**Kick-off: driving tabletop model of a tracked orchard sprayer**

An exhibition builder equips stands and showrooms for orchard-machinery dealers, and fits each one out for a single dealer. They need a tabletop model of a tracked sprayer with twin air cannons, because the real machine will not go through the door. We expect to sell 20 a year. It is a middle-priced presentation piece: cost matters, but it must not look like a toy.

**What it must show.** Two rubber tracks that really run, a red lower body, a white strapped tank with filler cap, a dark hood, two cannons at the rear, and the lidar, antennas and cameras, which may be dummies. No wire may show.

**What it must do**
- Drive, turn on the spot and climb a 10 degree ramp, steered without a cable, at 50 to 100 mm/s.
- Run on 6 V from cells that any shop sells, since no two stands offer the same supply. Stand staff change the cells with one common tool. One visible control cuts all power.
- Let visitors set the cannons by hand: at least 160 degrees of swing, and tilt from 15 below to 60 above level. They stay where they are put.

**Limits**
- It fits a showcase space 310 long, 230 wide and 300 mm high, with the cannons in any position.
- At most 1.2 kg, so that one hand lifts it.
- Visitors lean on things. It must take 100 N down on the tank, 50 N at a cannon's nozzle against its stops, 30 N forward on top of the lidar and 30 N down on an antenna.
- Indoors, 5 to 35 °C. The radio must meet EU rules.

**Shop.** We are a model-making bureau with milling, turning, laser cutting, resin casting, thermoforming, resin and filament printers (rigid plastics only), and a paint booth. Outside suppliers do rubber, springs, circuit boards, sheet metal and moulding.

# The design

**What the brief asks of the structure**

The dry model should weigh about 940 g, or 9.2 N. Visitors' hands therefore set the loads. With 100 N on the tank just behind its rear strap, the rearmost road wheel on each side carries about 28 N. A push of 50 N at a nozzle, 39.5 mm from the swing axis, puts 2 N m on the swing stop.

The drive needs torque for the ramp and for turning. I take 12.65 mm as the radius to the middle of the belt.
- Ramp: 9.2 N × sin 10° + 10% rolling loss = 2.5 N, or 16 N mm per track.
- Turning on the spot: friction 0.8, ground contact 105.5 mm, tracks 138 mm apart. 0.8 × 9.2 × 105.5 / 4 / 138 = 1.4 N, and with 0.5 N of rolling loss 1.9 N, or 24 N mm per track.
- Bending the belt adds about 10 N mm, an estimate still to be tested.

So each sprocket needs under 35 N mm.

**Stacking the body by colour**

The body could be one tall shell, but that means masking red, white and black on every copy and leaves no way in. I split it where the colours change: red hull and deck, white tank, black cannon deck and hood. Each piece gets one colour. The tank stands on two pedestals, and M3 screws from below pull tank, cannon deck and hood onto the red deck. Four more screws join that body to the hull.

The cannon posts stand 117 mm apart. A nozzle's edge sweeps 44.6 mm round its post, so the cannons need 2 × (58.5 + 44.6) = 206 mm of width. Posts 144 mm apart would need 233 mm and miss the showcase.

**Tracks that run without fuss**

A linked track at this pitch has 43 links a side, which is 1,720 links and their pins a year. I choose an endless belt. Our filament printers take no flexible plastic, so it is pressed in natural rubber of 40 Shore A: 1.5 mm thick between its rims, 32 mm wide, with two bands of aramid cord for the pull. The price is a segmented mould for 40 belts a year.

Inner teeth 7 mm wide run in an 8 mm groove in every wheel, which keeps the belt on. The idler's axle sits in a sliding carrier. A jack screw moves it from 2 mm back to 2.5 mm forward, for fitting the belt and tensioning it to 5 N.

Road wheels turn on blackened brass sleeves, 4 mm outside, whose tips sit 7.5 mm deep in the track frame. A push far back on the tank, over one track, puts up to 100 N on a single wheel, at a 9 mm lever. The plastic socket is the weaker side, and the screw's clamping doesn't count, since it fades as PLA creeps. The edge of a socket 2.5 mm deep would see at least 6 × 900 / (4 × 2.5²) = 216 MPa, about four times what PLA bears. At 7.5 mm it sees 100 / (4 × 7.5) + 6 × 100 × (9 + 3.75) / (4 × 7.5²) = 37 MPa, and the 9 mm boss round it 900 / 68 = 13 MPa. The sleeve, bored for an M2.5 screw, sees 900 N mm / 5.0 mm³ = 180 MPa, which half-hard brass should still carry. Idler and upper roller carry only the belt, on 2.5 mm sockets and M2 screws. But the idler's 10 N never lets up: 10 / (4 × 2.5) + 6 × 10 × (9 + 1.25) / (4 × 2.5²) = 26 MPa. PLA can creep under that, so this socket must go deeper before release.

**Driving the sprocket**

Each track has its own gearmotor, since it must turn on the spot. A sprocket straight on the motor shaft loses: the belt's middle is 24 mm from the motor's face and the shaft is 10 mm long, so the gearbox would carry an overhung belt pull of 10 N. Instead the sprocket's hub runs in two F688 bearings in the frame, and the motor floats in a cradle that takes only torque.

An N20 motor at 60 rpm is rated at 45 N mm here, against the 35 needed. The driver's current limit caps it near 80 N mm. Eight teeth at 9.93 mm pitch give 79 mm/s.

**Cannons that stay put**

Servos would need cables through two moving joints, and nobody asked for powered cannons. Friction does the job.

*Swing.* A 12 mm spigot turns in a bush. A spring of 1.45 N/mm, squeezed by 6.5 mm, presses with 9.4 N on two faces: 9.4 × 0.2 × (7.0 + 7.6) = 27 N mm. On the ramp, a 30 g barrel 26 mm off the axis needs 1.3 N mm.

*Tilt.* A 2 mm O-ring squeezed to 1.6 mm should give about 35 N mm, to be tested. Even a 30 g barrel with its weight 15 mm forward would need only 4.4 N mm.

Lugs in curved slots stop both joints. At the swing stop, 2 N m at 10 mm radius is 198 N on 12.8 mm², or 15 MPa. The worst section is the spigot's root with the barrel tilted fully up: 50 N × 77 mm / 170 mm³ = 23 MPa. A standard resin breaks near 50 MPa, so there is a factor of about two, which the sharp corner there can use up. The root needs a radius or a steel core, not drawn yet.

**Which process for which piece**

There are 42 printed shapes. Moulds for them cannot pay at 20 models a year.
- *PLA, filament printed:* hull, deck, tank, frames and other large pieces. They take brass inserts melted into bosses, and walls are mostly 1.5 to 2 mm. Visible tops face up or lie on the bed, so that no support scars them.
- *Resin printed:* wheels, sprockets, bushes, posts, barrels and small details, which need fine edges or round running faces. Inserts cannot be melted in, so the posts trap steel nuts.
- *Others:* turned brass sleeves, coiled springs, a two-layer circuit board.

**Power and wiring**

Four AAA cells give 6 V. AA cells would run longer but add about 50 g, and the brief sets no run time. The board carries a bought radio module, a dual motor driver and a 3.3 V regulator. The module's antenna lies at the board's edge, away from motors and cells. Two motors at 0.2 A and 0.35 A for the logic make 0.75 A, behind a 1.2 A resettable fuse.

The red knob on the hood works a latching switch that cuts the whole supply, and the orange one lights while it is on. All leads stay inside, and none crosses a moving joint. The hood's harness has its own plug and enough slack to reach it with the body held 60 mm above the hull.

**Putting it together and getting back in**

1. Build each track unit on the bench with its belt slack. Push its two tenons into the hull, screw them down, then tension the belt from the front.
2. Fit motors and board from above, and the cell holder from below, through the hatch opening.
3. Build each cannon complete with its bush, and drop it into the cannon deck.
4. Join the upper body, plug in the harness, lower the body and screw it from below.
5. Glue on mast, antennas and the last small details.

For new cells, two screws free the hatch under the hull, and the holder stays in place. Motors and board are reached by lifting off the body.

**Check against the brief**

- Showcase space: met. At most 275 long and 206 wide over all cannon positions, and 267 high, against 310, 230 and 300.
- Mass: met by estimate, 940 g against 1.2 kg.
- Speed: met at 6 V, 79 mm/s within 50 to 100. At 4.4 V from tired cells it falls to about 58 at best; the motor's drop under load is still to be worked out.
- Ramp and turning on the spot: met by calculation, under 35 of 45 N mm. Belt loss to be tested.
- Cells, tool and power control: met. One 2 mm hex key opens the hatch.
- Steering without a cable: to be tested. The board's copper layout and its firmware are separate work.
- Cannon range: met, 180 degrees of swing for 160, tilt −20 to +70 for −15 to +60.
- Cannons stay put: met by calculation, to be tested.
- 100 N on the tank: not met standing free, as a push behind the road wheels tips the model. Over the wheels, a single socket sees up to 37 MPa, where PLA bears about 50. The sockets and sleeves and the tank's 1.5 mm roof are to be tested.
- 50 N at a nozzle: not met standing free, as the model tips. Held down, not shown: the spigot's root must be strengthened, then tested with the screw that keeps the bush from turning.
- 30 N on the lidar: not met standing free, for the same reason. Held down, to be tested. It puts 30 × 29.5 = 885 N mm on the lidar's glued foot and 30 × 81.5 = 2,445 N mm on the mast's, whose tenon is only 3.5 mm deep.
- 30 N on an antenna: not shown yet. The model stays upright, as 30 × 13.5 N mm is less than 9.2 × 82.5. It makes 30 × 39.5 / 65 mm³ = 18 MPa in the arm's tenon, of the resin's 50, with the push at the disc's outer edge. The glue is to be tested.
- Temperature: met up to 35 °C, but for creep in the idler's socket. PLA softens not far above 50 °C, so the model must not stay in a hot car.
- EU radio rules: to be tested.
- Looks: all that the brief lists is drawn, with no wire showing. Whether it looks like a toy, the buyer must judge on a painted sample.
- Cost: not costed. The belt mould and the hand painting probably weigh most.

Weak spots I accept: the belt keeps its moulded corners and relies on soft rubber to run flat, the bearings have no extra seals, and a broken glued detail must be cut off.

One I don't accept: the model is light, and unless it is held, it tips well before a nozzle or the lidar sees its full push. Before it goes before visitors, the stand needs a catch that holds the parked model down, and the driving table a raised rim, set a model's height in from the edge so that a tipped model lands on the table. Neither is drawn yet: where the catch grips the hull and how high the rim stands are still to be worked out and tested. On the driving table the pushes on tank, nozzle and lidar stay unmet; whether the buyer can keep hands off there is yet to be asked.

design.py (build123d, millimetres) builds the pieces and their assembly, and ends with product, the parts list, where each made piece names the folder of its shop programs. Its other words: bodies: what moves as one, the first standing still; joins: how the copies of a body hold; joints: a tree, each at 0 in the pose drawn; holds_by: the pair that keeps a setting, or hand, or load; stops: copies that meet at the end of a range; couples: gears, screws, belts and cables; rolls: how it runs on the floor; springs: their two ends; cables: drawn only; order: each copy with the way it comes from, and how far; show: about six seconds of the product at work; along: threaded on before the wire is fixed; yearly: how many are made in a year; spec: the ratings, loads, sizes and flows of such a product; drives: what moves each axis. Part 1 of 3:

FILE: design.py
"""Tabletop model of a tracked twin-cannon orchard sprayer. The hood is the front (+x), the right side is -y."""

import math

from build123d import *


RIGHT, LEFT = SIDES = (-1, 1)
UP = (Align.CENTER, Align.CENTER, Align.MIN)
DOWN = (Align.CENTER, Align.CENTER, Align.MAX)

# Walls and fits of the printed pieces
WALL = 1.5  # three beads
PAD = 4  # plastic under a screw head
GLUE = 0.1  # each side of a glued peg
PLAY = 0.2  # each side of a piece that slides in
LEAD = 0.4  # lead-in chamfer
PEG_D = 4
INSERT_L, INSERT_ROOM, INSERT_SUNK = 4, 6, 0.5  # brass insert, its pocket, and how deep it lies under a countersunk head
BOSS_D = 9
M3_CLEAR, M3_HEAD_ROOM = 3.4, 6.5
DOWEL_D, DOWEL_L, DOWEL_CLEAR = 3, 28, 3.3  # ISO 2338
CAP_HEADS = {2.5: (4.5, 2), 3: (5.5, 2.5), 4: (7, 3)}  # ISO 4762: head, key
SUNK_HEADS = {2.5: (5.6, 1.5), 3: (6.7, 2)}  # ISO 10642: head, key
PAN_HEAD = (4, 1.6)  # ISO 7045 M2
NUT_FLATS, NUT_H = 5.5, 2.4  # ISO 4032 M3

# Track
TRACK_Y, BELT_W = 69, 32
BELT_T, BELT_RIM = 1.5, 1  # a thin band between two rims, pressed in soft rubber since the printers take no TPU
CORD_W, CORD_T, CORD_Y, CORD_REST = 1.5, 0.3, 5, (1.5, 13)  # two bands of cord in the rubber's middle, which take the pull
BELT_PITCHES, BITE = 43, 0.1  # the rubber gives so much on the wheels
LUG_H, LUG_W, LUG_BOW, LUG_RAMP = 2, 4, 1, 2.5
TOOTH_W, TOOTH_H, TOOTH_ROOT, TOOTH_TIP, TOOTH_FLANK = 7, 3, 4, 2, 1
WHEEL_D, WHEEL_W, WHEEL_GAP, WHEEL_HUB_D = 25, 17, 8, 9
WHEEL_HOLES, WHEEL_HOLE_D, WHEEL_HOLE_R = 6, 3.2, 7
WHEEL_RIM, WHEEL_DISH = 1.8, 1
ROAD_XS, ROAD_Z = (-55.5, -21, 16.5, 50), LUG_H + BELT_T + WHEEL_D / 2 - BITE
RUN_Z = 55.5  # tops of the upper wheels
SPROCKET_D, SPROCKET_TEETH, SPROCKET_W, POCKET_R, POCKET_DEPTH, POCKET_FLARE = 24, 8, 12, 1.4, 3.7, 18
ROLLER_D, ROLLER_W = 18, 17.5
SPROCKET = (-79, RUN_Z - SPROCKET_D / 2)
IDLER = (82.5, RUN_Z - WHEEL_D / 2)
ROLLER = (-29.5, RUN_Z - ROLLER_D / 2)
ROAD_AXLES, UPPER_AXLES = [(x, ROAD_Z) for x in ROAD_XS], [IDLER, ROLLER]
WHEELS = [*ROAD_AXLES, IDLER]
FIXED_AXLES = [*ROAD_AXLES, ROLLER]
AXLES = [*ROAD_AXLES, *UPPER_AXLES]
WHEEL_Y = 61.5  # inner faces of the wheels
SLEEVE_D, SLEEVE_BORE, SLEEVE_L, SLEEVE_FLANGE, SLEEVE_PILOT, SLEEVE_TIP = 4, 2.2, 17, (6.5, 1), 2.5, 0.2
ROAD_BORE, ROAD_PILOT = 2.7, 7.5  # a push on the tank can put 100 N on one road wheel
WHEEL_BORE, END_PLAY, HEAD_ROOM_D = 4.3, 0.2, 7
FRAME_Y, FRAME_T, FRAME_RIM, FRAME_MARGIN = 61, 3, 1.5, 5
SOCKET_Y, ROAD_SOCKET_Y = FRAME_Y - SLEEVE_PILOT, FRAME_Y - ROAD_PILOT
SLEEVE_Y = SOCKET_Y + SLEEVE_L
FRAME_HEAD_D = 21  # round the bearings
FRAME_WINDOWS, FRAME_WINDOW = [(-2, 39)], (48, 16)
TENON_XS, TENON_W, TENON_Z, TENON_H, TENON_Y = (-45, 34), 14, 33, 8, 31
TENON_SCREW_Y, TENON_CHEEK = 37.5, (3, 7, 22)  # ribs beside the tenon: thickness, depth, height
PLATE_Y, PLATE_T = 80, 5
PLATE_OUTLINE = [(-72.5, 48), (-71, 37), (-66.5, 26), (65, 26), (71, 44), (71, 48)]
SCALLOP_R, SCALLOP_Z, SCALLOP_BLEND, ROLLER_NOTCH_R = 17, 14, 6, 11
PLATE_SLOT_ROWS, PLATE_SLOT_PITCH, PLATE_SLOT_Z, PLATE_SLOT = [(-62.5, 5), (-14, 14)], 5.6, 37.5, (5.5, 1.2)
PLATE_POSTS, POST_D, POST_SEAT = [(-57, 43), (50, 43)], 8, 1

# Tensioner: a jack screw draws the idler's carrier forward in the frame's nose
TAKE_UP = (-2, 2.5)  # the belt's path gets 3.5 shorter or 4.5 longer
CARRIER_X, CARRIER_H, CARRIER_BOSS_D, NOSE_WALL = (-13, 4), 11, 8, 2
JACK_X, JACK_Y, JACK_CLEAR = 92, 50, 2.9  # the seat of its head
JACK_NUT, JACK_NUT_COLLAR, JACK_NUT_SUNK = (5, 2), (4.7, 0.75), 3.5  # ISO 10511 M2.5; its nylon ring keeps the setting

# Track drive: N20 gearmotor and two flanged F688 bearings a side
MOTOR_W, MOTOR_H, MOTOR_GEARS, MOTOR_CAN, ENCODER_BACK, MOTOR_BACK = 12, 10, 9, 15, 26.5, 32
SHAFT_D, SHAFT_FLAT, SHAFT_L, MOTOR_BOSS_D, MOTOR_BOSS_H, MOTOR_SCREWS = 3, 2.5, 10, 4, 0.8, 9
MOTOR_Y, MOTOR_FLOAT, SLIP = 45, 0.3, 0.1  # the motor hangs on its shaft; its cradle only takes the torque
KEEPER_SCREW, KEEPER_W, KEEPER_NOSE = (-67, 34), 12, 3.4
BEARING_BORE, BEARING_D, BEARING_W, INNER_RING_D, OUTER_RING_BORE = 8, 16, 5, 10.6, 13.4
BEARING_FLANGE, SEAT_D, SEAT_L = (18, 1.1), 15.97, 10.5  # one is pressed into the reamed seat from each end, and their flanges locate the sprocket
BEARING_Y, SHOULDER_Y = FRAME_Y - SEAT_L - BEARING_FLANGE[1], FRAME_Y + BEARING_FLANGE[1]  # the faces of the pair
HUB_Y, SPROCKET_Y, DRIVE_L, SPROCKET_BORE = 47, 62.5, 8.5, 3.5
CLIP_GROOVE, CLIP_D, CLIP_T, CLIP_MOUTH = 6, 12, 0.7, 5.2  # DIN 6799
CLIP_Y = BEARING_Y - SLIP
KEEPER_Z = SPROCKET[1] + MOTOR_H / 2 + 2 * MOTOR_FLOAT

# Hull
HULL_Y, HULL_Z, HULL_WALL, DECK_Z = 46, 25, 2, 66
PANEL_T, PANEL_OUTLINE = 1.5, [(-100, HULL_Z), (-100, 40), (-109, DECK_Z)]
HULL_REAR = [(x + PANEL_T, z) for x, z in PANEL_OUTLINE]
HULL_FRONT = [(82, HULL_Z), (100, 48)]
TOWERS, TOWER_D = [(-92, 38), (73, 38)], 9.5
HATCH_X, HATCH_OPENING, HATCH_SIZE, HATCH_T, HATCH_SCREW_X = 43, (54, 59), (75, 65), 2.4, 32.5
HATCH_LIP, HATCH_LEAD = (2.2, 3), 1.2  # wall and height, and its lead-in
HOLDER_Z, HOLDER, HOLDER_POCKET, HOLDER_SCREWS = 37.4, (52, 47.5, 12), 10.5, [(-12, -17.25), (12, 17.25)]
HOLDER_BRIDGE_W = 34  # the holder hangs under it, with its cells toward the hatch
CELL_D, CELL_L, CELL_PITCH, EYELET_D = 10.3, 44.3, 11.5, 2  # AAA
FUSE, FUSE_STRAP = (5, 12, 1), (4, 21, 0.15)
BOARD_X, BOARD_Z, BOARD_SIZE, BOARD_T, BOARD_HOLES, BOARD_HOLE_D = -40, 32, (56, 54), 1.6, (48, 46), 2.2
MOTOR_SOCKETS, SUPPLY_SOCKET, HOOD_SOCKET = [(-19, -12), (-19, 12)], (22, -14), (21, -5)  # JST PH, on the board
RADIO, RADIO_CAN = (13.2, 16.6, 0.8), (12.2, 11, 2.4)
DRIVER_AT, REGULATOR_AT = (-5, 0), (9, -14)
DRIVER, REGULATOR = (5, 4.4, 1.2, 6.4), (6.5, 3.5, 1.8, 7)  # length, width, height, width over the legs
PLUG_PITCH, SOCKET_W, SOCKET_H, PLUG_H, PLUG_GRIP = 2, 4.5, 6, 7, 0.04
REAR_SENSOR_X, REAR_SENSOR_Z, REAR_SENSOR = -109.5, 55, (27, 11)
REAR_PROBE_D, REAR_PROBE_H, REAR_PROBE_L = 8.5, 2.5, 8.5

# Deck
DECK_TOP = 88
DECK_SECTION = [(69.5, DECK_Z), (65.5, 87), (64, DECK_TOP)]
DECK_REAR = [(-112.5, DECK_Z), (-104, DECK_TOP)]
DECK_FRONT = [(120, DECK_Z), (118, 81), (100, DECK_TOP)]
DECK_CORNERS = [
    [(-109, 68, 74.5), (-47, 65.5, 87), (-106.5, 62, 81)],
    [(-106.5, 62, 81), (-47, 64, DECK_TOP), (-104, 51, DECK_TOP)],
    [(25, 65.5, 87), (118, 67.5, 76.5), (100, 50, DECK_TOP)],
]
HANDLE, HANDLE_H = [(29.5, 9), (25, 18.5), (-25, 18.5), (-29.5, 9), (-25.5, 9), (-22.5, 15.5), (22.5, 15.5), (25.5, 9)], 4
DECK_STUDS = [(48, 13, 11, 1), (48, 13, 6.5, 3), (58.5, 8.5, 4.5, 1.5)]  # across, up the face, diameter, height
DECK_KEYS, DECK_BAR = [(-20.5, 12, 4.5, 1), (13, 13.5, 2.5, 1)], (-6.5, 12.5, 15, 2.5, 1)  # the bar: across, up the face, length, width, height
DIMPLE = 0.5  # in the faces of studs and probes, half as wide as they are
CUBE_XS, CUBE_Y, CUBE_Z, CUBE, CUBE_L = (-94.5, 113), 67, 71.5, 10.5, 11
PROBE_D, PROBE_PROUD, PROBE_SUNK = 5.5, 1.2, 4
GUARD_X, GUARD_Y, GUARD_T, GUARD_SCREW = (78, 118), 69, 4, (109, 38)

# Tank, straps and cap
TANK_X, TANK_Y, TANK_Z, TANK_TOP = (-74, 58), 79, 108, 181
TANK_SECTION = [(67, TANK_Z), (TANK_Y, 120), (TANK_Y, 169), (67.5, TANK_TOP)]
STRAP_XS, STRAP_W, STRAP_T, STRAP_END_Y = (-31.5, 34), 6, 1.8, 65
TANK_KNEE_Z, TANK_BROW = 164.5, (-66, 176.5)
NOSE_X, NOSE_Y, NOSE_BROW = -101, 40, (-93, 170.5)
NOSE_GAP = 0.7  # over the cannon deck, before both are painted
FLOOR_X, FLOOR_Y, FLOOR_T, FLOOR_LEDGE, FLOOR_PANEL = (-72, 56), 64, 2.6, 2.5, (84, 108, 1.4)
PEDESTAL_XS, PEDESTAL_W, PEDESTAL_Y, TANK_SCREW_Y = (-65, 49), 12, (38, 54), 28
KEY_Y, KEY_Z, KEY_HOLE_D = 30, 128, 4.8  # pegs of the cannon deck and the hood, in ISO 273 coarse holes
ROOF_RIB = (2, 8)  # under the saddle's screws
RAIL_Z, RAIL_W, RAIL_T = 134.5, 7.5, 1.6
CAP_X, CAP_Z, CAP_D, CAP_RIM_D, CAP_H, CAP_RIM_H, CAP_SPIGOT_D = -43, 178, 22, 24.5, 12, 3.5, 17

# Cannon deck
SHELF_X, SHELF_TOP = -127, 143
SHELF_SECTION = [(47, DECK_TOP), TANK_SECTION[1], (TANK_Y, SHELF_TOP)]
SHELF_CORNER = [(SHELF_X, 60), (-112, TANK_Y)]
SHELF_CHIN = [(SHELF_X, 110), (DECK_REAR[1][0], DECK_TOP)]
SHELF_BEVEL = [(SHELF_X, 141.5), (-123, SHELF_TOP)]
SHELF_EDGES = [  # the bevel runs on round the corner, and out along the side
    [(*SHELF_CORNER[0], SHELF_BEVEL[0][1]), (*SHELF_CORNER[1], SHELF_BEVEL[0][1]), (-110, 75, SHELF_TOP)],
    [(*SHELF_CORNER[1], SHELF_BEVEL[0][1]), (-80, TANK_Y, SHELF_TOP), (-110, 75, SHELF_TOP)],
]
SHELF_SCREW, SHELF_ROOF = (-88, 30), 3
CAMERA_Y, CAMERA_Z, CAMERA, CAMERA_TENON = 36.5, 130, (13.5, 7.5, 12.5), (8, 4, 3)
LENS_D, LENS_PITCH = 2.6, 9
SHELF_VENT_Y, SHELF_VENT_ZS, SHELF_VENT = 33, (114.5, 118), (11.5, 1.5)
SHELF_PORT = (15, 117, 6, 8)  # y, z, width, height
SHELF_HOLES = [(52, 129.5, 3.5), (50.5, 123, 2)]
SHELF_LUGS = [(45.5, CAMERA_Z, 3, 7, 4), (53, 134.5, 4, 3, 2)]  # y, z, width, height, proud
SHELF_SLIT_Z, SHELF_SLIT_W, SIDE_SLIT_X, SIDE_SLIT_L, CORNER_SLIT_L = 131.5, 1.2, -88, 18, 14
SIDE_PORT, SIDE_HOLE = (-79, 130, 4), (-78, 125, 2)

# Cannons
POST_X, POST_Y, TILT_H, BARREL_Y = -100.5, 58.5, 45.5, 21
FLANGE = [(14, 0.3), (14, 3), (11.5, 4.8)]
COLUMN, COLUMN_CHAMFER = (16, 15), 2
HEAD_FACE, HEAD_BACK = 9, -21
HEAD_HUB = [(13, HEAD_FACE), (13, -1), (8, -6)]  # radius, place along the tilt axis
HEAD_BLOCK, HEAD_W = [(-1, 12), (-7, 12.5), (-13, 11), (HEAD_BACK, 8), (HEAD_BACK, -8), (-14, -12.5), (-1, -12.5)], 16.5
HEAD_GROOVE_Y, HEAD_GROOVE = -11, 1
BARREL_OUTLINE, BARREL_HUB_D, BARREL_WALL = [(-15.5, 10.5), (0, 13.2), (33.5, 8.5)], 22, 2.2
ATOMISER_D, DUCT_X = 5, 7
SPIGOT_D, SPIGOT_BORE, SPIGOT_END_D, PAN_RING_D = 12, 12.3, 11.6, 15
BUSH_D, BUSH_L, BUSH_SEAT, LEDGE_D, LEDGE_T = 27, 12, 27.3, 21, 2  # hidden by the post's flange
LOCK_X, LOCK_Z, LOCK_L, LOCK_DIMPLE = -80, 135.5, 10, 2.5  # the screw whose tip holds the bush
PIN_D, PIN_L, PIN_THREAD, PIN_BORE, TILT_SEAT = 6, 26, 6, 6.2, 13  # ISO 8735 with M4
LAND_D, LAND_H, WELL_D, PIN_ROOM = 10, 0.3, 10.8, 1  # the barrel's thrust face, the well of its screw, room for a long pin and spare glue
TILT_WASHER = (4.3, 10, 0.8)  # NF E 25-514 M: bore, outside, thickness
PLUG_BORE, PLUG_L, PLUG_RING_BORE = 12.5, 5, 9  # the head's back is plain; a flush plug there leaves the tilt screw within reach
PRY_SLOT, PRY_LAP = (6, 2.5), 1  # under the head; it laps the plug's end
STOP_W, STOP_H, SLOT_H, STOP_ARC, STOP_PLAY, PAN_STOP_R, TILT_STOP_R = 4, 3.2, 4, 60, 0.3, 10, 8
KEY_FLAT, KEY_L = 1, 2  # the flat that turns the pan retainer
SPRING_WIRE, SPRING_D, SPRING_COILS, SPRING_FREE, SPRING_L = 1, 15, 2.5, 13.5, 7
SHIM_D, SHIM_T, RETAINER_D, RETAINER_GAP = 18, 0.5, 19, 0.3  # DIN 988; the retainer's rim stops the post from lifting
ORING_CORD, ORING_GAP, ORING_GROOVE = 2, 1.6, 2.5
PAN_RANGE, TILT_RANGE = (0, 180), (-20, 70)  # outward from straight ahead; above level
PAN = {RIGHT: 44, LEFT: 33}
TILT = {RIGHT: 11, LEFT: 8}
PAN_STACK = BUSH_L + SHIM_T + SPRING_L
PAN_NUT_Z = -PAN_STACK - KEY_L + PAD
TILT_STACK = TILT_SEAT + ORING_GAP

# Hood
HOOD_X, HOOD_Z, HOOD_TOP, NECK_Y = (72, 130), 110, 185.5, 45
HOOD_SHOULDER = [(TANK_Y, 167.5), (62, HOOD_TOP)]
HOOD_CORNER = [(104, TANK_Y), (HOOD_X[1], 53)]  # the front face
HOOD_BROW = [(HOOD_X[1], 167.5), (121, HOOD_TOP)]
HOOD_TEMPLE = [(*HOOD_CORNER[0], 167.5), (*HOOD_CORNER[1], 167.5), (102, 62, HOOD_TOP)]
HOOD_SCREW = (82, 28)
HOOD_VENT_X, HOOD_VENT_ROWS, HOOD_VENT = 86, (9.5, 18), (18, 2.2)
HOOD_BLOCK_AT, HOOD_BLOCK, HOOD_BLOCK_NECK = (108, 38.5), (9.5, 9.5, 8), (8, 3)
KNOB_AT, KNOB_D, RED_KNOB_H, ORANGE_KNOB_H = (93, 23), 11, 2.5, 10

# The red knob works a 12 mm latching push button, and an LED lights the orange one
SWITCH_Z, SWITCH_D, SWITCH_HOLE, SWITCH_HEAD, SWITCH_NUT = 178.5, 12, 12.2, (14, 1.5), (14, 3)
SWITCH_PANEL, SWITCH_THREAD, SWITCH_DEPTH, SWITCH_TAB, SWITCH_TABS = 2, 12, 18, (0.5, 2.2, 5), (-2.5, 2.5)
BUTTON_D, BUTTON_H, BUTTON_TOP, BUTTON_TRAVEL = 9, 2.8, 1.8, 1.5
LAMP_Z, LAMP_D, LAMP_H, LAMP_FLANGE, LAMP_LEG, LAMP_PITCH = 176, 3, 5.16, (3.8, 1), (0.5, 0.5, 4), 2.54
SWITCH_PLATE, SWITCH_SCREW = (18, 64), (90, 8)
HARNESS_SLOT = (24, 8)  # in hood and deck, for the plug and the driver

# Saddle, outriggers and mast
SADDLE_Y, SADDLE_TOP, NOTCH_X, NOTCH_Y = 56.5, 185, -16, 21
HOUSING_X, HOUSING_Y, EAVE_Z, ROOF_Z, ROOF_IN, SEAM_Y, SEAM_Z = (-15, 26), (22, 56.5), 207, 210.5, 8, 38, 204
BRACKET_X, BRACKET_W, BRACKET_FACE = -9.5, 10, [(7, 193.5), (2, 203)]  # proud of the housing, height
BRACKET_HOLE_D, BRACKET_RING = 5, (7.5, 0.5)
SADDLE_SCREW = (10, 36)
ARM_X, ARM_W = -7.5, 13
ARM_OUTLINE = [(0, 190), (10, 190.5), (36, 200.5), (36, 205), (0, 203.5)]  # out from the housing, height
ARM_HOLES = [(4, 199.5, 2), (4, 194, 2), (19, 199, 5.5)]
ARM_HALF_HOLE, ARM_SLOT = (11, 197.5, 6.5), [(23.5, 198.5), (28, 200.3), (28, 201.7), (23.5, 202)]
ARM_TOP_SLOTS, ARM_TOP_SLOT, ARM_NOTCH = (8.5, 15.5), (4.5, 1.5), (7, 3, 1.5)  # the notch in the tip: base, height, depth
ARM_TENON, ARM_TENON_Z = (8, 7, 4), 197
DISC_Y, DISC_Z, DISC_D, DISC_H, STEM_D, STEM_TOP_D = 84, 210.5, 24, 5, 8, 15
MAST_Y, MAST_T, MAST_TOP, PLATFORM_T = 15, 3, 237, 4
MAST_OUTLINE = [(0, SADDLE_TOP), (30, SADDLE_TOP), (30, MAST_TOP), (17, MAST_TOP), (17, 235), (0, 217.5)]
MAST_WINDOWS = [[(4, 217), (16.5, 217), (16.5, 230)], [(20, 216), (26, 216), (26, 232.5), (20, 232.5)]]
MAST_BOX, MAST_BOX_Y = [(8, SADDLE_TOP), (30, SADDLE_TOP), (30, 216), (20, 216), (16, 221.5), (4, 221.5), (-4, 213.5), (-4, 203), (8, 203)], 10
MAST_BOX_BEVEL, MAST_WINDOW_R = 2, 2
MAST_TENON_X, MAST_TENON = 19, (16, 14, 3.5)
LIDAR_X, LIDAR_SPIGOT_D = 23, 6
LIDAR_OUTLINE = [(11.3, 0), (11.3, 3), (10, 4), (10, 6.5), (12, 9), (7.5, 9), (7.5, 14), (9.5, 14), (9.5, 29.5)]
LIDAR_FLUTES, LIDAR_RIBS, LIDAR_NECK_RIBS, LIDAR_TOP_R = 8, 12, 16, 2


def both_sides(*points):
    """Each point (x, y, ...) on the right and on the left."""
    return [(x, side * y, *rest) for x, y, *rest in points for side in SIDES]


def both_ends(rows):
    """Each row (u, ...) at u and at -u of a face."""
    return [(side * u, *rest) for u, *rest in rows for side in SIDES]


def at_height(points, z, turn=(0, 0, 0)):
    return [Location((x, y, z), turn) for x, y in points]


def outboard(side, point, y):
    """At the point (x, z) and y from the middle, with z pointing out of that side."""
    return Location((point[0], side * y, point[1]), (-90 * side, 0, 0))


def slab(xs, ys, zs, mode=Mode.ADD):
    """A box between two x, two y and two z."""
    with Locations((sum(xs) / 2, sum(ys) / 2, sum(zs) / 2)):
        Box(abs(xs[1] - xs[0]), abs(ys[1] - ys[0]), abs(zs[1] - zs[0]), mode=mode)


def pocket(places, d, depth):
    """Holes with a lead-in, sunk along -z of each place."""
    with Locations(*places):
        Cylinder(d / 2, depth, align=DOWN, mode=Mode.SUBTRACT)
        Cone(d / 2, d / 2 + LEAD, LEAD, align=DOWN, mode=Mode.SUBTRACT)


def insert_pocket(places, thread, depth=INSERT_ROOM):
    with Locations(*places):
        Cylinder((thread + 1) / 2, depth, align=DOWN, mode=Mode.SUBTRACT)


def peg(places, d, length):
    """Pegs with a chamfered tip, along -z of each place."""
    with Locations(*places):
        Cylinder(d / 2, length - LEAD, align=DOWN)
        with Locations((0, 0, -length)):
            Cone(d / 2 - LEAD, d / 2, LEAD, align=UP)


def across(a, b):
    """A facet that runs straight across, through two points (x, z)."""
    return [(a[0], 0, a[1]), (a[0], 1, a[1]), (b[0], 0, b[1])]


def upright(a, b):
    """An upright facet through two points (x, y)."""
    return [(*a, 0), (*a, 1), (*b, 0)]


def whole(section):
    return [*section, *[(-y, z) for y, z in reversed(section)]]


def faceted(section, xs, facets=(), wall=0):
    """The half section (y, z) drawn along x and cut by the facets on both sides. With a wall: the room inside it."""
    with BuildPart() as body:
        with BuildSketch(Plane.YZ.offset(xs[0] + wall)):
            Polygon(*whole(section), align=None)
            if wall:
                offset(amount=-wall, kind=Kind.INTERSECTION)
        extrude(amount=xs[1] - xs[0] - 2 * wall, dir=(1, 0, 0))
        for corners in facets:
            for side in SIDES:
                a, b, c = (Vector(x, side * y, z) for x, y, z in corners)
                out = (b - a).cross(c - a).normalized()
                out = out if out.dot(a - body.part.center()) > 0 else -out
                split(bisect_by=Plane(a - out * wall, z_dir=out), keep=Keep.BOTTOM)
                if abs(out.Y) < 1e-9:
                    break
    return body.part


def stop_arc(radius, angles, play=0):
    """A stop lug at one angle, or with play the slot in which it runs between two."""
    start, sweep = min(angles) - STOP_ARC / 2 - play, max(angles) - min(angles) + STOP_ARC + 2 * play
    with BuildSketch() as arc:
        with BuildLine():
            inner, outer = [CenterArc((0, 0), radius + side * (STOP_W / 2 + play), start, sweep) for side in SIDES]
            Line(inner @ 0, outer @ 0)
            Line(inner @ 1, outer @ 1)
        make_face()
    return arc.sketch


def keyed(d, play=0):
    """A round with one flat."""
    with BuildSketch() as section:
        Circle(d / 2 + play)
        with Locations((0, d / 2 - KEY_FLAT + play)):
            Rectangle(d, d, align=(Align.CENTER, Align.MIN), mode=Mode.SUBTRACT)
    return section.sketch


# Places of the screws and inserts; z points to the screw's head
FLIP = (180, 0, 0)
TURN_OVER, FORWARD = Rot(*FLIP), Rot(0, 90, 0)
TENON_POINTS = both_sides(*[(x, TENON_SCREW_Y) for x in TENON_XS])
HATCH_POINTS = [(HATCH_X + side * HATCH_SCREW_X, 0) for side in SIDES]
BOARD_POINTS = [(BOARD_X + a * BOARD_HOLES[0] / 2, b * BOARD_HOLES[1] / 2) for a in SIDES for b in SIDES]
TOWER_POINTS, GUARD_POINTS, KEEPER_POINTS = both_sides(*TOWERS), both_sides(GUARD_SCREW), both_sides(KEEPER_SCREW)
TANK_POINTS, TANK_DOWELS = both_sides(*[(x, TANK_SCREW_Y) for x in PEDESTAL_XS]), [(x, 0) for x in PEDESTAL_XS]
SHELF_POINTS, HOOD_POINTS = both_sides(SHELF_SCREW), both_sides(HOOD_SCREW)
SADDLE_POINTS, POST_POINTS = both_sides(SADDLE_SCREW), both_sides((POST_X, POST_Y))
CORD_PLACES = [Pos(0, 0, side * CORD_Y) for side in SIDES]
BEARING_PLACES = [place for side in SIDES for place in (outboard(side, SPROCKET, BEARING_Y), outboard(side, SPROCKET, SHOULDER_Y) * TURN_OVER)]
SWITCH_POINTS = both_sides(SWITCH_SCREW)
RED_POINT, ORANGE_POINT = both_sides(KNOB_AT)
LOCK_PLACES = [Pos(LOCK_X, y, LOCK_Z) * FORWARD for _, y in POST_POINTS]
HOLDER_PLACE = Location((HATCH_X, 0, HOLDER_Z), FLIP) * Rot(0, 0, -90)  # the cells lie across the hull
CUBE_PLACES = [outboard(side, (x, CUBE_Z), CUBE_Y) for x in CUBE_XS for side in SIDES]
REARWARD = Plane((0, 0, 0), x_dir=(0, -1, 0), z_dir=(-1, 0, 0)).location
SENSOR_PLACE = Pos(REAR_SENSOR_X, 0, REAR_SENSOR_Z) * REARWARD


# ---------------------------------------------------------------- running gear


def belt_line(grow):
    """The line round the four corner wheels, grow outside the belt's inner face, from the top of the sprocket on."""
    corners = [(IDLER, WHEEL_D), (SPROCKET, SPROCKET_D), (WHEELS[0], WHEEL_D), (WHEELS[3], WHEEL_D)]
    circles = [(Vector(centre), d / 2 - BITE + grow) for centre, d in corners]
    spans = []
    for (a, ra), (b, rb) in zip(circles, circles[1:] + circles[:1]):
        out = (b - a).normalized().rotate(Axis.Z, -math.degrees(math.acos((ra - rb) / (b - a).length)))
        spans.append((a + out * ra, b + out * rb))
    edges = []
    for (start, end), following in zip(spans, spans[1:] + spans[:1]):
        edges += [Edge.make_tangent_arc(end, end - start, following[0]), Edge.make_line(*following)]
    return Wire(edges)


def belt_layer(inner, outer):
    """The ring between two such lines."""
    with BuildSketch() as layer:
        add(Face(belt_line(outer)))
        add(Face(belt_line(inner)), mode=Mode.SUBTRACT)
    return layer.sketch


def make_track_cord():
    with BuildPart() as cord:
        extrude(belt_layer((BELT_T - CORD_T) / 2, (BELT_T + CORD_T) / 2), amount=CORD_W / 2, both=True)
    return cord.part


def make_track_belt():
    """Thin and of 40 Shore A, so that its moulded corners run flat under 5 N and cost the drive about 0.01 N m."""
    middle, half = belt_line(BELT_T / 2), BELT_W / 4 - 0.5

    def stations(shift):  # x along the belt, z outward
        steps = [(k + shift) / BELT_PITCHES for k in range(BELT_PITCHES)]
        return [Plane(middle @ t, x_dir=middle % t, z_dir=(middle % t).cross(Vector(0, 0, 1))).location for t in steps]

    with BuildPart() as lug:
        with BuildSketch():
            with BuildLine():
                back, front = [SagittaArc((side * LUG_W / 2, -half), (side * LUG_W / 2, half), LUG_BOW) for side in SIDES]
                Line(back @ 0, front @ 0)
                Line(back @ 1, front @ 1)
            make_face()
        extrude(amount=BELT_T / 2 + 2 * LUG_H, dir=(0, 0, 1))
        for side in SIDES:  # both ends run out to the band
            split(bisect_by=Plane((0, side * BELT_W / 4, BELT_T / 2), z_dir=(0, side * LUG_H, LUG_RAMP)), keep=Keep.BOTTOM)
    with BuildPart() as tooth:
        with BuildSketch(Plane.XZ):
            Polygon(*whole([(TOOTH_TIP / 2, -BELT_T / 2 - TOOTH_H), (TOOTH_ROOT / 2, -BELT_T / 2), (TOOTH_ROOT / 2, 0)]), align=None)
        extrude(amount=TOOTH_W / 2, both=True)
        for side in SIDES:  # the flanks lead it in between the discs
            split(bisect_by=Plane((0, side * TOOTH_W / 2, -BELT_T / 2), z_dir=(0, side * TOOTH_H, -TOOTH_FLANK)), keep=Keep.BOTTOM)
    with BuildPart() as belt:
        extrude(belt_layer(0, BELT_T + BELT_RIM), amount=BELT_W / 2, both=True)
        extrude(belt_layer(BELT_T, BELT_T + LUG_H), amount=BELT_W / 2 - BELT_RIM, both=True, mode=Mode.SUBTRACT)
        with Locations(*[place * Pos(0, BELT_W / 4) for place in stations(0)], *[place * Pos(0, -BELT_W / 4) for place in stations(0.5)]):
            add(lug.part)
        with Locations(*stations(0)):
            add(tooth.part)
        with BuildSketch():  # the lugs' tops follow the band
            add(Face(belt_line(BELT_T + LUG_H)))
        extrude(amount=BELT_W, both=True, mode=Mode.INTERSECT)
        with Locations(*CORD_PLACES):
            add(make_track_cord(), mode=Mode.SUBTRACT)
        with Locations(*stations(0.5)):  # between the teeth, ridges of the mould's core carry the cords
            Box(*CORD_REST, BELT_T, align=DOWN, mode=Mode.SUBTRACT)
    return belt.part


def twin_wheel(d, width):
    """Two discs on a hub; the belt's teeth run between them."""
    gap = [TRACK_Y - WHEEL_Y + side * WHEEL_GAP / 2 for side in SIDES]
    land = FRAME_Y + END_PLAY - WHEEL_Y
    well = SLEEVE_Y - SLEEVE_FLANGE[1] - END_PLAY - WHEEL_Y
    with BuildPart() as wheel:
        Cylinder(d / 2, gap[0], align=UP)
        with Locations((0, 0, gap[1])):
            Cylinder(d / 2, width - gap[1], align=UP)
        chamfer(wheel.edges().filter_by(GeomType.CIRCLE), LEAD)
        with BuildSketch(Plane.XY.offset(width)):
            Circle(d / 2 - WHEEL_RIM)
        extrude(amount=-WHEEL_DISH, mode=Mode.SUBTRACT)
        with Locations((0, 0, land)):
            Cylinder(WHEEL_HUB_D / 2, width - WHEEL_DISH / 2 - land, align=UP)
        with Locations((0, 0, well)):
            Cylinder(HEAD_ROOM_D / 2, width, align=UP, mode=Mode.SUBTRACT)
        pocket([Pos(0, 0, well)], WHEEL_BORE, width)
    return wheel.part


def make_road_wheel():
    with BuildPart() as wheel:
        add(twin_wheel(WHEEL_D, WHEEL_W))
        with PolarLocations(WHEEL_HOLE_R, WHEEL_HOLES):
            Hole(WHEEL_HOLE_D / 2)
    return wheel.part


def make_upper_roller():
    return twin_wheel(ROLLER_D, ROLLER_W)


def make_axle_sleeve(length=SLEEVE_L, bore=SLEEVE_BORE):
    """z = 0 lies under the screw's head. Its flange keeps the wheel on; its tip sits in a socket, which takes the wheel's leverage."""
    with BuildPart() as sleeve:
        Cylinder(SLEEVE_D / 2, length, align=UP)
        chamfer(sleeve.edges().group_by(Axis.Z)[-1], SLEEVE_TIP)
        Cylinder(SLEEVE_FLANGE[0] / 2, SLEEVE_FLANGE[1], align=UP)
        Hole(bore / 2)
    return sleeve.part


def make_road_sleeve():
    return make_axle_sleeve(SLEEVE_Y - ROAD_SOCKET_Y, ROAD_BORE)


def axle_sockets(places, pilot=SLEEVE_PILOT, thread=2):
    """The sleeve's socket, with the insert's pocket in its floor."""
    pocket(places, SLEEVE_D + SLIP, pilot)
    insert_pocket(places, thread, pilot + INSERT_L + 1.2)


def make_idler_carrier():
    """z = 0 is flush with the frame's face. The block slides between that face's back and the hull."""
    jack = Pos(CARRIER_X[0], 0, JACK_Y - FRAME_Y) * FORWARD * TURN_OVER
    with BuildPart() as carrier:
        slab(CARRIER_X, (-CARRIER_H / 2, CARRIER_H / 2), (HULL_Y + SLIP - FRAME_Y, -FRAME_T))
        chamfer(carrier.edges().filter_by(Axis.Z), LEAD)
        Cylinder(CARRIER_BOSS_D / 2, FRAME_T, align=DOWN)
        axle_sockets([Location()])
        with BuildSketch(Plane(jack)):
            RegularPolygon((JACK_NUT[0] + PLAY) / 2, 6, major_radius=False, rotation=90)
        extrude(amount=-JACK_NUT_SUNK, mode=Mode.SUBTRACT)
        with Locations(jack):
            Hole(JACK_CLEAR / 2)
    return carrier.part


def flatted_bore():
    """The N20's shaft slides in and drives by its flat."""
    with BuildSketch() as bore:
        Circle((SHAFT_D + SLIP) / 2)
        with Locations((0, SHAFT_FLAT + (SLIP - SHAFT_D) / 2)):
            Rectangle(SHAFT_D, SHAFT_D, align=(Align.CENTER, Align.MIN), mode=Mode.SUBTRACT)
    return bore.sketch


def make_sprocket():
    """z = 0 is the shoulder that bears on the inner ring. Each pocket takes one of the belt's teeth, and its cheeks guide it."""
    start, hub = SPROCKET_Y - SHOULDER_Y, SHOULDER_Y - HUB_Y
    centre = Vector(SPROCKET_D / 2 - POCKET_DEPTH + POCKET_R, 0)
    foot = centre + Vector(0, POCKET_R).rotate(Axis.Z, POCKET_FLARE)
    mouth = foot + Vector(POCKET_DEPTH, 0).rotate(Axis.Z, POCKET_FLARE)
    with BuildSketch() as gap:
        with Locations(centre):
            Circle(POCKET_R)
        Polygon((foot.X, -foot.Y), (mouth.X, -mouth.Y), (mouth.X, mouth.Y), (foot.X, foot.Y), align=None)
    with BuildPart() as sprocket:
        with Locations((0, 0, start)):
            Cylinder(SPROCKET_D / 2, SPROCKET_W, align=UP)
        chamfer(sprocket.edges().filter_by(GeomType.CIRCLE), LEAD)
        with BuildSketch(Plane.XY.offset(TRACK_Y - SHOULDER_Y)):
            with PolarLocations(0, SPROCKET_TEETH):
                add(gap.sketch)
        extrude(amount=WHEEL_GAP / 2, both=True, mode=Mode.SUBTRACT)
        Cylinder(INNER_RING_D / 2, start, align=UP)
        peg([Location()], BEARING_BORE - SLIP / 2, hub)
        with BuildSketch(Plane.XY.offset(CLIP_Y - SHOULDER_Y)):  # DIN 6799 groove
            Circle(BEARING_BORE)
            Circle(CLIP_GROOVE / 2, mode=Mode.SUBTRACT)
        extrude(amount=-CLIP_T - SLIP / 2, mode=Mode.SUBTRACT)
        with BuildSketch(Plane.XY.offset(-hub)):
            add(flatted_bore())
        extrude(amount=DRIVE_L, mode=Mode.SUBTRACT)
        with Locations((0, 0, DRIVE_L - hub)):  # drains the resin
            Cylinder(SPROCKET_BORE / 2, hub + SPROCKET_W, align=UP, mode=Mode.SUBTRACT)
        with Locations((0, 0, -hub)):
            Cone(SHAFT_D / 2 + LEAD, 0, SHAFT_D / 2 + LEAD, align=UP, mode=Mode.SUBTRACT)
    return sprocket.part


def make_motor_keeper():
    """z = 0 lies on its boss, with the screw at the origin. Its noses stand behind the gearbox's corners."""
    motor = (SPROCKET[0] - KEEPER_SCREW[0], SPROCKET[1] - KEEPER_Z)
    back = motor[0] - MOTOR_W / 2 - WALL
    with BuildPart() as keeper:
        slab((back, -BOSS_D / 2 - PLAY), (-KEEPER_NOSE / 2, KEEPER_NOSE / 2), (motor[1] + MOTOR_H / 4, 0))
        with Locations(outboard(RIGHT, motor, 0)):
            Cylinder(MOTOR_W / 2 + 2 * MOTOR_FLOAT, KEEPER_W, mode=Mode.SUBTRACT)
        slab((back, BOSS_D / 2), (-KEEPER_W / 2, KEEPER_W / 2), (0, PAD))
        Hole(M3_CLEAR / 2)
    return keeper.part


def make_right_track_frame():
    back, face = Plane.XZ.offset(HULL_Y), Plane.XZ.offset(FRAME_Y)
    depth = FRAME_Y - HULL_Y
    top, bottom = ROLLER[1] + FRAME_MARGIN, ROAD_Z - FRAME_MARGIN
    slack, taut = (IDLER[0] + shift for shift in TAKE_UP)
    way_x, way_h = (slack + CARRIER_X[0] - 1, taut + CARRIER_X[1]), CARRIER_H + 2 * PLAY
    with BuildSketch() as outline:
        Polygon((SPROCKET[0], top), (SPROCKET[0], SPROCKET[1] - FRAME_MARGIN), (ROAD_XS[0] - FRAME_MARGIN / 2, bottom), (ROAD_XS[-1] + FRAME_MARGIN / 2, bottom), (IDLER[0] + FRAME_MARGIN, IDLER[1] - FRAME_MARGIN / 2), (IDLER[0] + FRAME_MARGIN, top), align=None)
        fillet(outline.vertices(), FRAME_MARGIN - 1)
    with BuildPart() as frame:
        with BuildSketch(back):
            add(outline.sketch)
        extrude(amount=depth, dir=back.z_dir)
        with BuildSketch(back):
            add(outline.sketch)
            offset(amount=-FRAME_RIM)
        extrude(amount=depth - FRAME_T, dir=back.z_dir, mode=Mode.SUBTRACT)
        with BuildSketch(back):
            with Locations((way_x[0] - NOSE_WALL, IDLER[1])):  # the nose stays inside the belt at every setting
                Rectangle(JACK_X - way_x[0] + NOSE_WALL, way_h + 2 * NOSE_WALL, align=(Align.MIN, Align.CENTER))
            SlotCenterPoint((way_x[0], IDLER[1]), (slack, IDLER[1]), WHEEL_D - 1, mode=Mode.INTERSECT)
            with Locations(*FIXED_AXLES):
                Circle(BOSS_D / 2)
            with Locations(SPROCKET):
                Circle(FRAME_HEAD_D / 2)
        extrude(amount=depth)
        with BuildSketch(Plane.XZ.offset(TENON_Y)):
            with Locations(*[(x, TENON_Z + TENON_H / 2) for x in TENON_XS]):
                Rectangle(TENON_W, TENON_H)
        extrude(amount=FRAME_Y - TENON_Y)
        chamfer(frame.edges().group_by(Axis.Y)[-1], 2 * LEAD)
        with BuildSketch(face):
            with Locations(*FRAME_WINDOWS):
                SlotOverall(*FRAME_WINDOW)
        extrude(amount=-FRAME_T, mode=Mode.SUBTRACT)
        with Locations(*[(x, -TENON_SCREW_Y, TENON_Z) for x in TENON_XS]):
            Cylinder(M3_CLEAR / 2, TENON_H, align=UP, mode=Mode.SUBTRACT)
        axle_sockets([outboard(RIGHT, axle, FRAME_Y) for axle in ROAD_AXLES], ROAD_PILOT, 2.5)
        axle_sockets([outboard(RIGHT, ROLLER, FRAME_Y)])
        slab(way_x, (-HULL_Y, FRAME_T - FRAME_Y), (IDLER[1] - way_h / 2, IDLER[1] + way_h / 2), Mode.SUBTRACT)
        with Locations(Pos(JACK_X, -JACK_Y, IDLER[1]) * FORWARD):
            Cylinder(JACK_CLEAR / 2, JACK_X - way_x[1], align=DOWN, mode=Mode.SUBTRACT)
        pocket([outboard(RIGHT, post, FRAME_Y) for post in PLATE_POSTS], POST_D + 2 * PLAY, POST_SEAT)
        with BuildSketch(face):
            with Locations(*PLATE_POSTS):
                Circle(M3_CLEAR / 2)
            with Locations(((slack + taut) / 2, IDLER[1])):
                SlotCenterToCenter(taut - slack, CARRIER_BOSS_D + 2 * PLAY)
        extrude(amount=-FRAME_T, mode=Mode.SUBTRACT)
        pocket([outboard(RIGHT, SPROCKET, FRAME_Y)], SEAT_D, SEAT_L)  # F688 bearings
        with Locations(outboard(RIGHT, SPROCKET, FRAME_Y - SEAT_L)):  # room for the inner flange and the clip
            Cylinder(FRAME_HEAD_D / 2, depth, align=DOWN, mode=Mode.SUBTRACT)
        pocket([outboard(RIGHT, SPROCKET, FRAME_Y - SEAT_L) * TURN_OVER], SEAT_D, SEAT_L / 2)
    return frame.part


def make_right_side_plate():
    with BuildPart() as plate:
        with BuildSketch(Plane.XZ.offset(PLATE_Y)) as outline:
            Polygon(*PLATE_OUTLINE, align=None)
            with Locations(*[(x, SCALLOP_Z) for x in ROAD_XS]):
                Circle(SCALLOP_R, mode=Mode.SUBTRACT)
            fillet(outline.vertices().group_by(Axis.Y)[0].filter_by(lambda v: ROAD_XS[0] < v.X < ROAD_XS[-1]), SCALLOP_BLEND)
            with Locations(ROLLER):
                Circle(ROLLER_NOTCH_R, mode=Mode.SUBTRACT)
            with Locations(IDLER):
                Circle(WHEEL_D / 2 + 0.5, mode=Mode.SUBTRACT)
        extrude(amount=PLATE_T, dir=(0, 1, 0))
        with BuildSketch(Plane.XZ.offset(PLATE_Y)):
            with Locations(*[(x + k * PLATE_SLOT_PITCH, PLATE_SLOT_Z) for x, count in PLATE_SLOT_ROWS for k in range(count)]):
                SlotOverall(*PLATE_SLOT, rotation=90)
        extrude(amount=-PLATE_T / 2, mode=Mode.SUBTRACT)
        with Locations(outboard(RIGHT, (IDLER[0] + TAKE_UP[0], IDLER[1]), WHEEL_Y + WHEEL_W + LEAD)):  # room for the slack idler
            Cylinder(WHEEL_D / 2 + 0.5, PLATE_T, align=DOWN, mode=Mode.SUBTRACT)
        peg([outboard(RIGHT, post, PLATE_Y - PLATE_T) for post in PLATE_POSTS], POST_D, PLATE_Y - PLATE_T - FRAME_Y + POST_SEAT)
        insert_pocket([outboard(RIGHT, post, FRAME_Y - POST_SEAT) * TURN_OVER for post in PLATE_POSTS], 3)
    return plate.part


def mirrored(part, plane=Plane.XZ):
    with BuildPart() as other:
        add(part)
        mirror(about=plane, mode=Mode.REPLACE)
    return other.part


def make_left_track_frame():
    return mirrored(make_right_track_frame())


def make_left_side_plate():
    return mirrored(make_right_side_plate())


# ---------------------------------------------------------------- hull and deck


def make_hull():
    cheek_t, cheek_depth, cheek_h = TENON_CHEEK
    cradle = (MOTOR_W + 2 * MOTOR_FLOAT, MOTOR_H + 2 * MOTOR_FLOAT)
    holder_screws = [HOLDER_PLACE * place for place in at_height(HOLDER_SCREWS, 0)]
    with BuildPart() as hull:
        with BuildSketch(Plane.XZ):
            Polygon(*HULL_FRONT, (HULL_FRONT[1][0], DECK_Z), *reversed(HULL_REAR), align=None)
        extrude(amount=HULL_Y, both=True)
        offset(amount=-HULL_WALL, openings=hull.faces().sort_by(Axis.Z)[-1], kind=Kind.INTERSECTION)
        with Locations(*at_height(TOWER_POINTS, HULL_Z)):
            Cylinder(TOWER_D / 2, DECK_Z - HULL_Z, align=UP)
            Cylinder(M3_HEAD_ROOM / 2, DECK_Z - HULL_Z - PAD, align=UP, mode=Mode.SUBTRACT)
            Hole(M3_CLEAR / 2)
        for side in SIDES:
            wall = (side * (HULL_Y - HULL_WALL), side * HULL_Y)
            for x in TENON_XS:
                window = (x - TENON_W / 2 - PLAY, x + TENON_W / 2 + PLAY)
                slab(window, (side * TENON_Y, wall[0]), (HULL_Z, TENON_Z))
                slab(window, wall, (TENON_Z, TENON_Z + TENON_H + PLAY), Mode.SUBTRACT)
                for edge, way in zip(window, SIDES):
                    slab((edge, edge + way * cheek_t), (wall[0] - side * cheek_depth, wall[0]), (HULL_Z, HULL_Z + cheek_h))
            with Locations((SPROCKET[0], side * (KEEPER_SCREW[1] + KEEPER_W / 2 + MOTOR_FLOAT + HULL_Y) / 2, HULL_Z)):  # the motor's cradle
                Box(cradle[0] + 2 * HULL_WALL, HULL_Y - KEEPER_SCREW[1] - KEEPER_W / 2 - MOTOR_FLOAT, KEEPER_Z + HULL_WALL - HULL_Z, align=UP)
            with Locations(outboard(side, SPROCKET, MOTOR_Y)):  # N20 face
                Box(*cradle, MOTOR_GEARS, align=DOWN, mode=Mode.SUBTRACT)
                Cylinder(MOTOR_BOSS_D / 2 + 1, HULL_WALL, align=UP, mode=Mode.SUBTRACT)
        with Locations(*at_height(KEEPER_POINTS, HULL_Z)):
            Cylinder(BOSS_D / 2, KEEPER_Z - HULL_Z, align=UP)
        insert_pocket(at_height(TENON_POINTS, TENON_Z) + at_height(KEEPER_POINTS, KEEPER_Z), 3)
        with Locations(*at_height(BOARD_POINTS, HULL_Z)):
            Cylinder(BOSS_D / 2 - 1, BOARD_Z - HULL_Z, align=UP)
        insert_pocket(at_height(BOARD_POINTS, BOARD_Z), 2, INSERT_L + 1.5)
        with Locations((HATCH_X, 0, HULL_Z)):  # the bridge that carries the cell holder
            Box(HATCH_OPENING[0] + 2 * HULL_WALL, HOLDER_BRIDGE_W, HOLDER_Z + HULL_WALL - HULL_Z, align=UP)
        with Locations(*holder_screws):
            Cylinder(BOSS_D / 2, INSERT_ROOM + 1, align=DOWN)
        insert_pocket(holder_screws, 2.5, INSERT_L + 1.5)
        with Locations(*at_height(HATCH_POINTS, HULL_Z)):
            Cylinder(BOSS_D / 2, INSERT_ROOM + 3, align=UP)
        insert_pocket(at_height(HATCH_POINTS, HULL_Z, FLIP), 3, INSERT_ROOM + 1)
        with BuildSketch(Plane.XY.offset(HULL_Z)):
            with Locations((HATCH_X, 0)):
                RectangleRounded(*HATCH_OPENING, 1)
        extrude(amount=HOLDER_Z - HULL_Z, mode=Mode.SUBTRACT)
        pocket([SENSOR_PLACE], PROBE_D + 2 * GLUE, REAR_PROBE_L + PAD)
    return hull.part


def make_rear_panel():
    """Glued on the hull's rear wall; the rear probe is its dowel."""
    with BuildPart() as panel:
        with BuildSketch(Plane.XZ):
            Polygon(*HULL_REAR, *reversed(PANEL_OUTLINE), align=None)
        extrude(amount=HULL_Y, both=True)
        pocket([SENSOR_PLACE], PROBE_D + 2 * GLUE, REAR_PROBE_L + PAD)
    return panel.part


def make_battery_hatch():
    """z = 0 lies against the hull's floor, and keeps the cells in their holder."""
    lip = [size - 2 * PLAY for size in HATCH_OPENING]
    with BuildPart() as hatch:
        with BuildSketch():
            RectangleRounded(*HATCH_SIZE, 4)
        extrude(amount=-HATCH_T)
        chamfer(hatch.edges().group_by(Axis.Z)[0], LEAD)
        with BuildSketch():
            RectangleRounded(*lip, HATCH_LIP[0])
        extrude(amount=HATCH_LIP[1])
        chamfer(hatch.edges().group_by(Axis.Z)[-1], HATCH_LEAD)
        Box(*[size - 2 * HATCH_LIP[0] for size in lip], HATCH_LIP[1], align=UP, mode=Mode.SUBTRACT)
        with Locations(*[Location((x - HATCH_X, y, -HATCH_T), FLIP) for x, y in HATCH_POINTS]):
            CounterSinkHole(M3_CLEAR / 2, 3.36, counter_sink_angle=90)  # ISO 10642 M3
    return hatch.part


def harness_slot():
    with BuildSketch(Plane.XY.offset(DECK_TOP)) as slot:
        with Locations((SWITCH_SCREW[0], 0)):
            SlotOverall(*HARNESS_SLOT, rotation=90)
    return slot.sketch


def deck_body(wall=0):
    facets = [across(*DECK_REAR), across(*DECK_FRONT[:2]), across(*DECK_FRONT[1:]), *DECK_CORNERS]
    return faceted(DECK_SECTION, (DECK_REAR[0][0] - 5, DECK_FRONT[0][0] + 5), facets, wall)

def make_deck():
    (foot_x, foot_z), (head_x, head_z) = DECK_REAR
    rear = Plane((foot_x, 0, foot_z), x_dir=(0, -1, 0), z_dir=(foot_z - head_z, 0, head_x - foot_x))
    height = DECK_TOP - DECK_Z
    screws = TANK_POINTS + SHELF_POINTS + HOOD_POINTS
    with BuildPart() as room:
        add(deck_body(WALL))
        extrude(room.faces().sort_by(Axis.Z)[0], amount=WALL)
        with BuildSketch(Plane.XY.offset(DECK_Z)):  # a rib that stands on the hull's rim, and the bosses
            with Locations(((HULL_REAR[-1][0] + HULL_FRONT[1][0]) / 2, 0)):
                Rectangle(HULL_FRONT[1][0] - HULL_REAR[-1][0], 2 * HULL_Y)
                Rectangle(HULL_FRONT[1][0] - HULL_REAR[-1][0] - 2 * WALL, 2 * (HULL_Y - WALL), mode=Mode.SUBTRACT)
            with Locations(*TOWER_POINTS, *GUARD_POINTS):
                Circle(BOSS_D / 2)
        extrude(amount=height, mode=Mode.SUBTRACT)
        slab((foot_x, HULL_REAR[-1][0]), (-HULL_Y, HULL_Y), (DECK_Z, DECK_TOP), Mode.SUBTRACT)
        with Locations(*at_height(screws, DECK_TOP)):
            Cylinder(BOSS_D / 2, PAD, align=DOWN, mode=Mode.SUBTRACT)
        with Locations(*at_height(TANK_DOWELS, DECK_TOP)):
            Cylinder(BOSS_D / 2, PAD + 1.6, align=DOWN, mode=Mode.SUBTRACT)
        for x in CUBE_XS:
            for side in SIDES:
                slab((x - 7, x + 7), (side * (CUBE_Y - PROBE_SUNK - 2), side * TANK_Y), (DECK_Z, DECK_TOP), Mode.SUBTRACT)
    with BuildPart() as deck:
        add(deck_body())
        add(room.part, mode=Mode.SUBTRACT)
        with BuildSketch(rear):
            Polygon(*HANDLE, align=None)
        extrude(amount=HANDLE_H, dir=rear.z_dir)
        for u, v, d, proud in both_ends(DECK_STUDS) + DECK_KEYS:
            with Locations(rear.location * Pos(u, v)):
                Cylinder(d / 2, proud, align=UP)
        for u, v, d, proud in both_ends(DECK_STUDS[1:]):
            with Locations(rear.location * Pos(u, v, proud)):
                Cylinder(d / 4, DIMPLE, align=DOWN, mode=Mode.SUBTRACT)
        with BuildSketch(rear):
            with Locations(DECK_BAR[:2]):
                SlotOverall(*DECK_BAR[2:4])
        extrude(amount=DECK_BAR[4], dir=rear.z_dir)
        with Locations(*at_height(screws, DECK_TOP)):
            Cylinder(M3_CLEAR / 2, PAD, align=DOWN, mode=Mode.SUBTRACT)
        pocket(at_height(TANK_DOWELS, DECK_TOP), DOWEL_D + 2 * GLUE, PAD)
        extrude(harness_slot(), amount=-WALL, mode=Mode.SUBTRACT)
        insert_pocket(at_height(TOWER_POINTS + GUARD_POINTS, DECK_Z, FLIP), 3)
        with Locations(*CUBE_PLACES):
            Box(CUBE + 2 * GLUE, CUBE + 2, CUBE_L, align=UP, mode=Mode.SUBTRACT)
        pocket(CUBE_PLACES, PROBE_D + 2 * GLUE, PROBE_SUNK)
    return deck.part


def make_front_guard():
    with BuildPart() as guard:
        slab(GUARD_X, (-GUARD_Y, GUARD_Y), (DECK_Z - GUARD_T, DECK_Z))
        chamfer(guard.edges().group_by(Axis.Z)[0], 1)
        slab((GUARD_X[0], HULL_FRONT[1][0] + PLAY), (-HULL_Y - PLAY, HULL_Y + PLAY), (DECK_Z - GUARD_T, DECK_Z), Mode.SUBTRACT)
        with Locations(*at_height(GUARD_POINTS, DECK_Z - GUARD_T, FLIP)):
            CounterBoreHole(M3_CLEAR / 2, M3_HEAD_ROOM / 2, GUARD_T - 2)
    return guard.part


def make_sensor_cube():
    with BuildPart() as cube:
        Box(CUBE, CUBE, CUBE_L, align=UP)
        fillet(cube.edges(), 0.5)
        pocket([Pos(0, 0, CUBE_L)], PROBE_D + 2 * GLUE, CUBE_L)
    return cube.part


def make_sensor_probe():
    with BuildPart() as probe:
        Cylinder(PROBE_D / 2, PROBE_SUNK + CUBE_L + PROBE_PROUD, align=UP)
        chamfer(probe.edges().filter_by(GeomType.CIRCLE), LEAD)
        with Locations(probe.faces().sort_by(Axis.Z)[-1]):
            Hole(PROBE_D / 4, DIMPLE)
    return probe.part


def make_rear_sensor():
    """z = 0 is its face; its back lies on the leaning panel."""
    _, (knee_x, knee_z), (rim_x, rim_z) = PANEL_OUTLINE
    width, height = REAR_SENSOR
    lean = (knee_x - rim_x) / (rim_z - knee_z)
    depth = knee_x - lean * (REAR_SENSOR_Z - knee_z) - REAR_SENSOR_X
    with BuildPart() as sensor:
        with BuildSketch(Plane.YZ):
            Polygon((-height / 2, 0), (-height / 2, -depth - lean * height / 2), (height / 2, -depth + lean * height / 2), (height / 2, 0), align=None)
        extrude(amount=width / 2, both=True)
        chamfer(sensor.edges().group_by(Axis.Z)[-1], LEAD)
        pocket([Location()], PROBE_D + 2 * GLUE, height)
    return sensor.part


def make_rear_probe():
    with BuildPart() as probe:
        Cylinder(REAR_PROBE_D / 2, REAR_PROBE_H, align=UP)
        chamfer(probe.edges().group_by(Axis.Z)[-1], LEAD)
        with Locations((0, 0, REAR_PROBE_H)):
            Hole(REAR_PROBE_D / 4, DIMPLE)
        peg([Location()], PROBE_D, REAR_PROBE_L)
    return probe.part


# ---------------------------------------------------------------- tank

KEY_POINTS = [(side * KEY_Y, KEY_Z) for side in SIDES]


def tank_body(wall=0):
    shoulder, crown = TANK_SECTION[2:]
    facets = [
        across((STRAP_XS[0], TANK_TOP), TANK_BROW),
        across(TANK_BROW, (TANK_X[0], TANK_KNEE_Z)),
        [(STRAP_XS[0], *shoulder), (STRAP_XS[0], *crown), (TANK_X[0], TANK_Y, TANK_KNEE_Z)],
    ]
    nose = [(NOSE_Y, SHELF_TOP + NOSE_GAP), (NOSE_Y, TANK_TOP)]
    nose_facets = [across((NOSE_X, TANK_KNEE_Z), NOSE_BROW), across(NOSE_BROW, TANK_BROW), facets[0]]
    with BuildPart() as body:
        add(faceted(TANK_SECTION, TANK_X, facets, wall))
        add(faceted(nose, (NOSE_X, TANK_BROW[0] + 10), nose_facets, wall))
    return body.part


def make_tank():
    seat = TANK_Z + FLOOR_T
    with BuildPart() as room:
        add(tank_body(WALL))
        slab(TANK_X, (-TANK_Y, TANK_Y), (TANK_Z, seat + WALL), Mode.SUBTRACT)
        slab((FLOOR_X[0] + FLOOR_LEDGE, FLOOR_X[1] - FLOOR_LEDGE), (FLOOR_LEDGE - FLOOR_Y, FLOOR_Y - FLOOR_LEDGE), (TANK_Z, seat + WALL))
        for x, y in TANK_POINTS:  # blocks on the end walls for the inserts
            slab((TANK_X[x > 0], x - math.copysign(BOSS_D / 2, x)), (y - BOSS_D / 2, y + BOSS_D / 2), (TANK_Z, seat + INSERT_ROOM + WALL), Mode.SUBTRACT)
        with Locations(*at_height(SADDLE_POINTS, TANK_TOP)):
            Cylinder(BOSS_D / 2, PAD, align=DOWN, mode=Mode.SUBTRACT)
        for y in [y + side * (BOSS_D + ROOF_RIB[0] - 1) / 2 for _, y in SADDLE_POINTS for side in SIDES]:
            slab((STRAP_XS[0], TANK_X[1]), (y - ROOF_RIB[0] / 2, y + ROOF_RIB[0] / 2), (TANK_TOP - ROOF_RIB[1], TANK_TOP), Mode.SUBTRACT)
        with Locations((CAP_X, 0, CAP_Z - PAD)):
            Cylinder(CAP_D / 2 + 2, CAP_H, align=UP, mode=Mode.SUBTRACT)
    with BuildPart() as tank:
        add(tank_body())
        add(room.part, mode=Mode.SUBTRACT)
        slab((FLOOR_X[0] - PLAY, FLOOR_X[1] + PLAY), (-FLOOR_Y - PLAY, FLOOR_Y + PLAY), (TANK_Z, seat), Mode.SUBTRACT)
        insert_pocket(at_height(TANK_POINTS, seat, FLIP), 3)
        with Locations(*at_height(SADDLE_POINTS, TANK_TOP)):
            Cylinder(M3_CLEAR / 2, PAD, align=DOWN, mode=Mode.SUBTRACT)
        with Locations((CAP_X, 0, CAP_Z)):
            Cylinder(CAP_D / 2 + GLUE, CAP_H, align=UP, mode=Mode.SUBTRACT)
        pocket([Pos(CAP_X, 0, CAP_Z)], CAP_SPIGOT_D + 2 * GLUE, PAD)
        with BuildSketch(Plane.YZ.offset(TANK_X[0])):
            with Locations(*KEY_POINTS):
                Circle(KEY_HOLE_D / 2)
        extrude(amount=TANK_X[1] - TANK_X[0], mode=Mode.SUBTRACT)
    return tank.part


def make_tank_floor():
    """Clamped between tank and pedestals; it comes off to reach the saddle's screws."""
    with BuildPart() as floor:
        slab(FLOOR_X, (-FLOOR_Y, FLOOR_Y), (0, FLOOR_T))
        chamfer(floor.edges().group_by(Axis.Z)[-1], LEAD)
        with Locations(*TANK_DOWELS):
            Cylinder(DOWEL_D / 2 + 2, PAD, align=UP)
        pocket(at_height(TANK_DOWELS, 0, FLIP), DOWEL_CLEAR, PAD)
        with Locations(*TANK_POINTS):
            Hole(M3_CLEAR / 2)
        with Locations((sum(FLOOR_X) / 2, 0, FLOOR_T)):
            Box(*FLOOR_PANEL, align=DOWN, mode=Mode.SUBTRACT)
    return floor.part
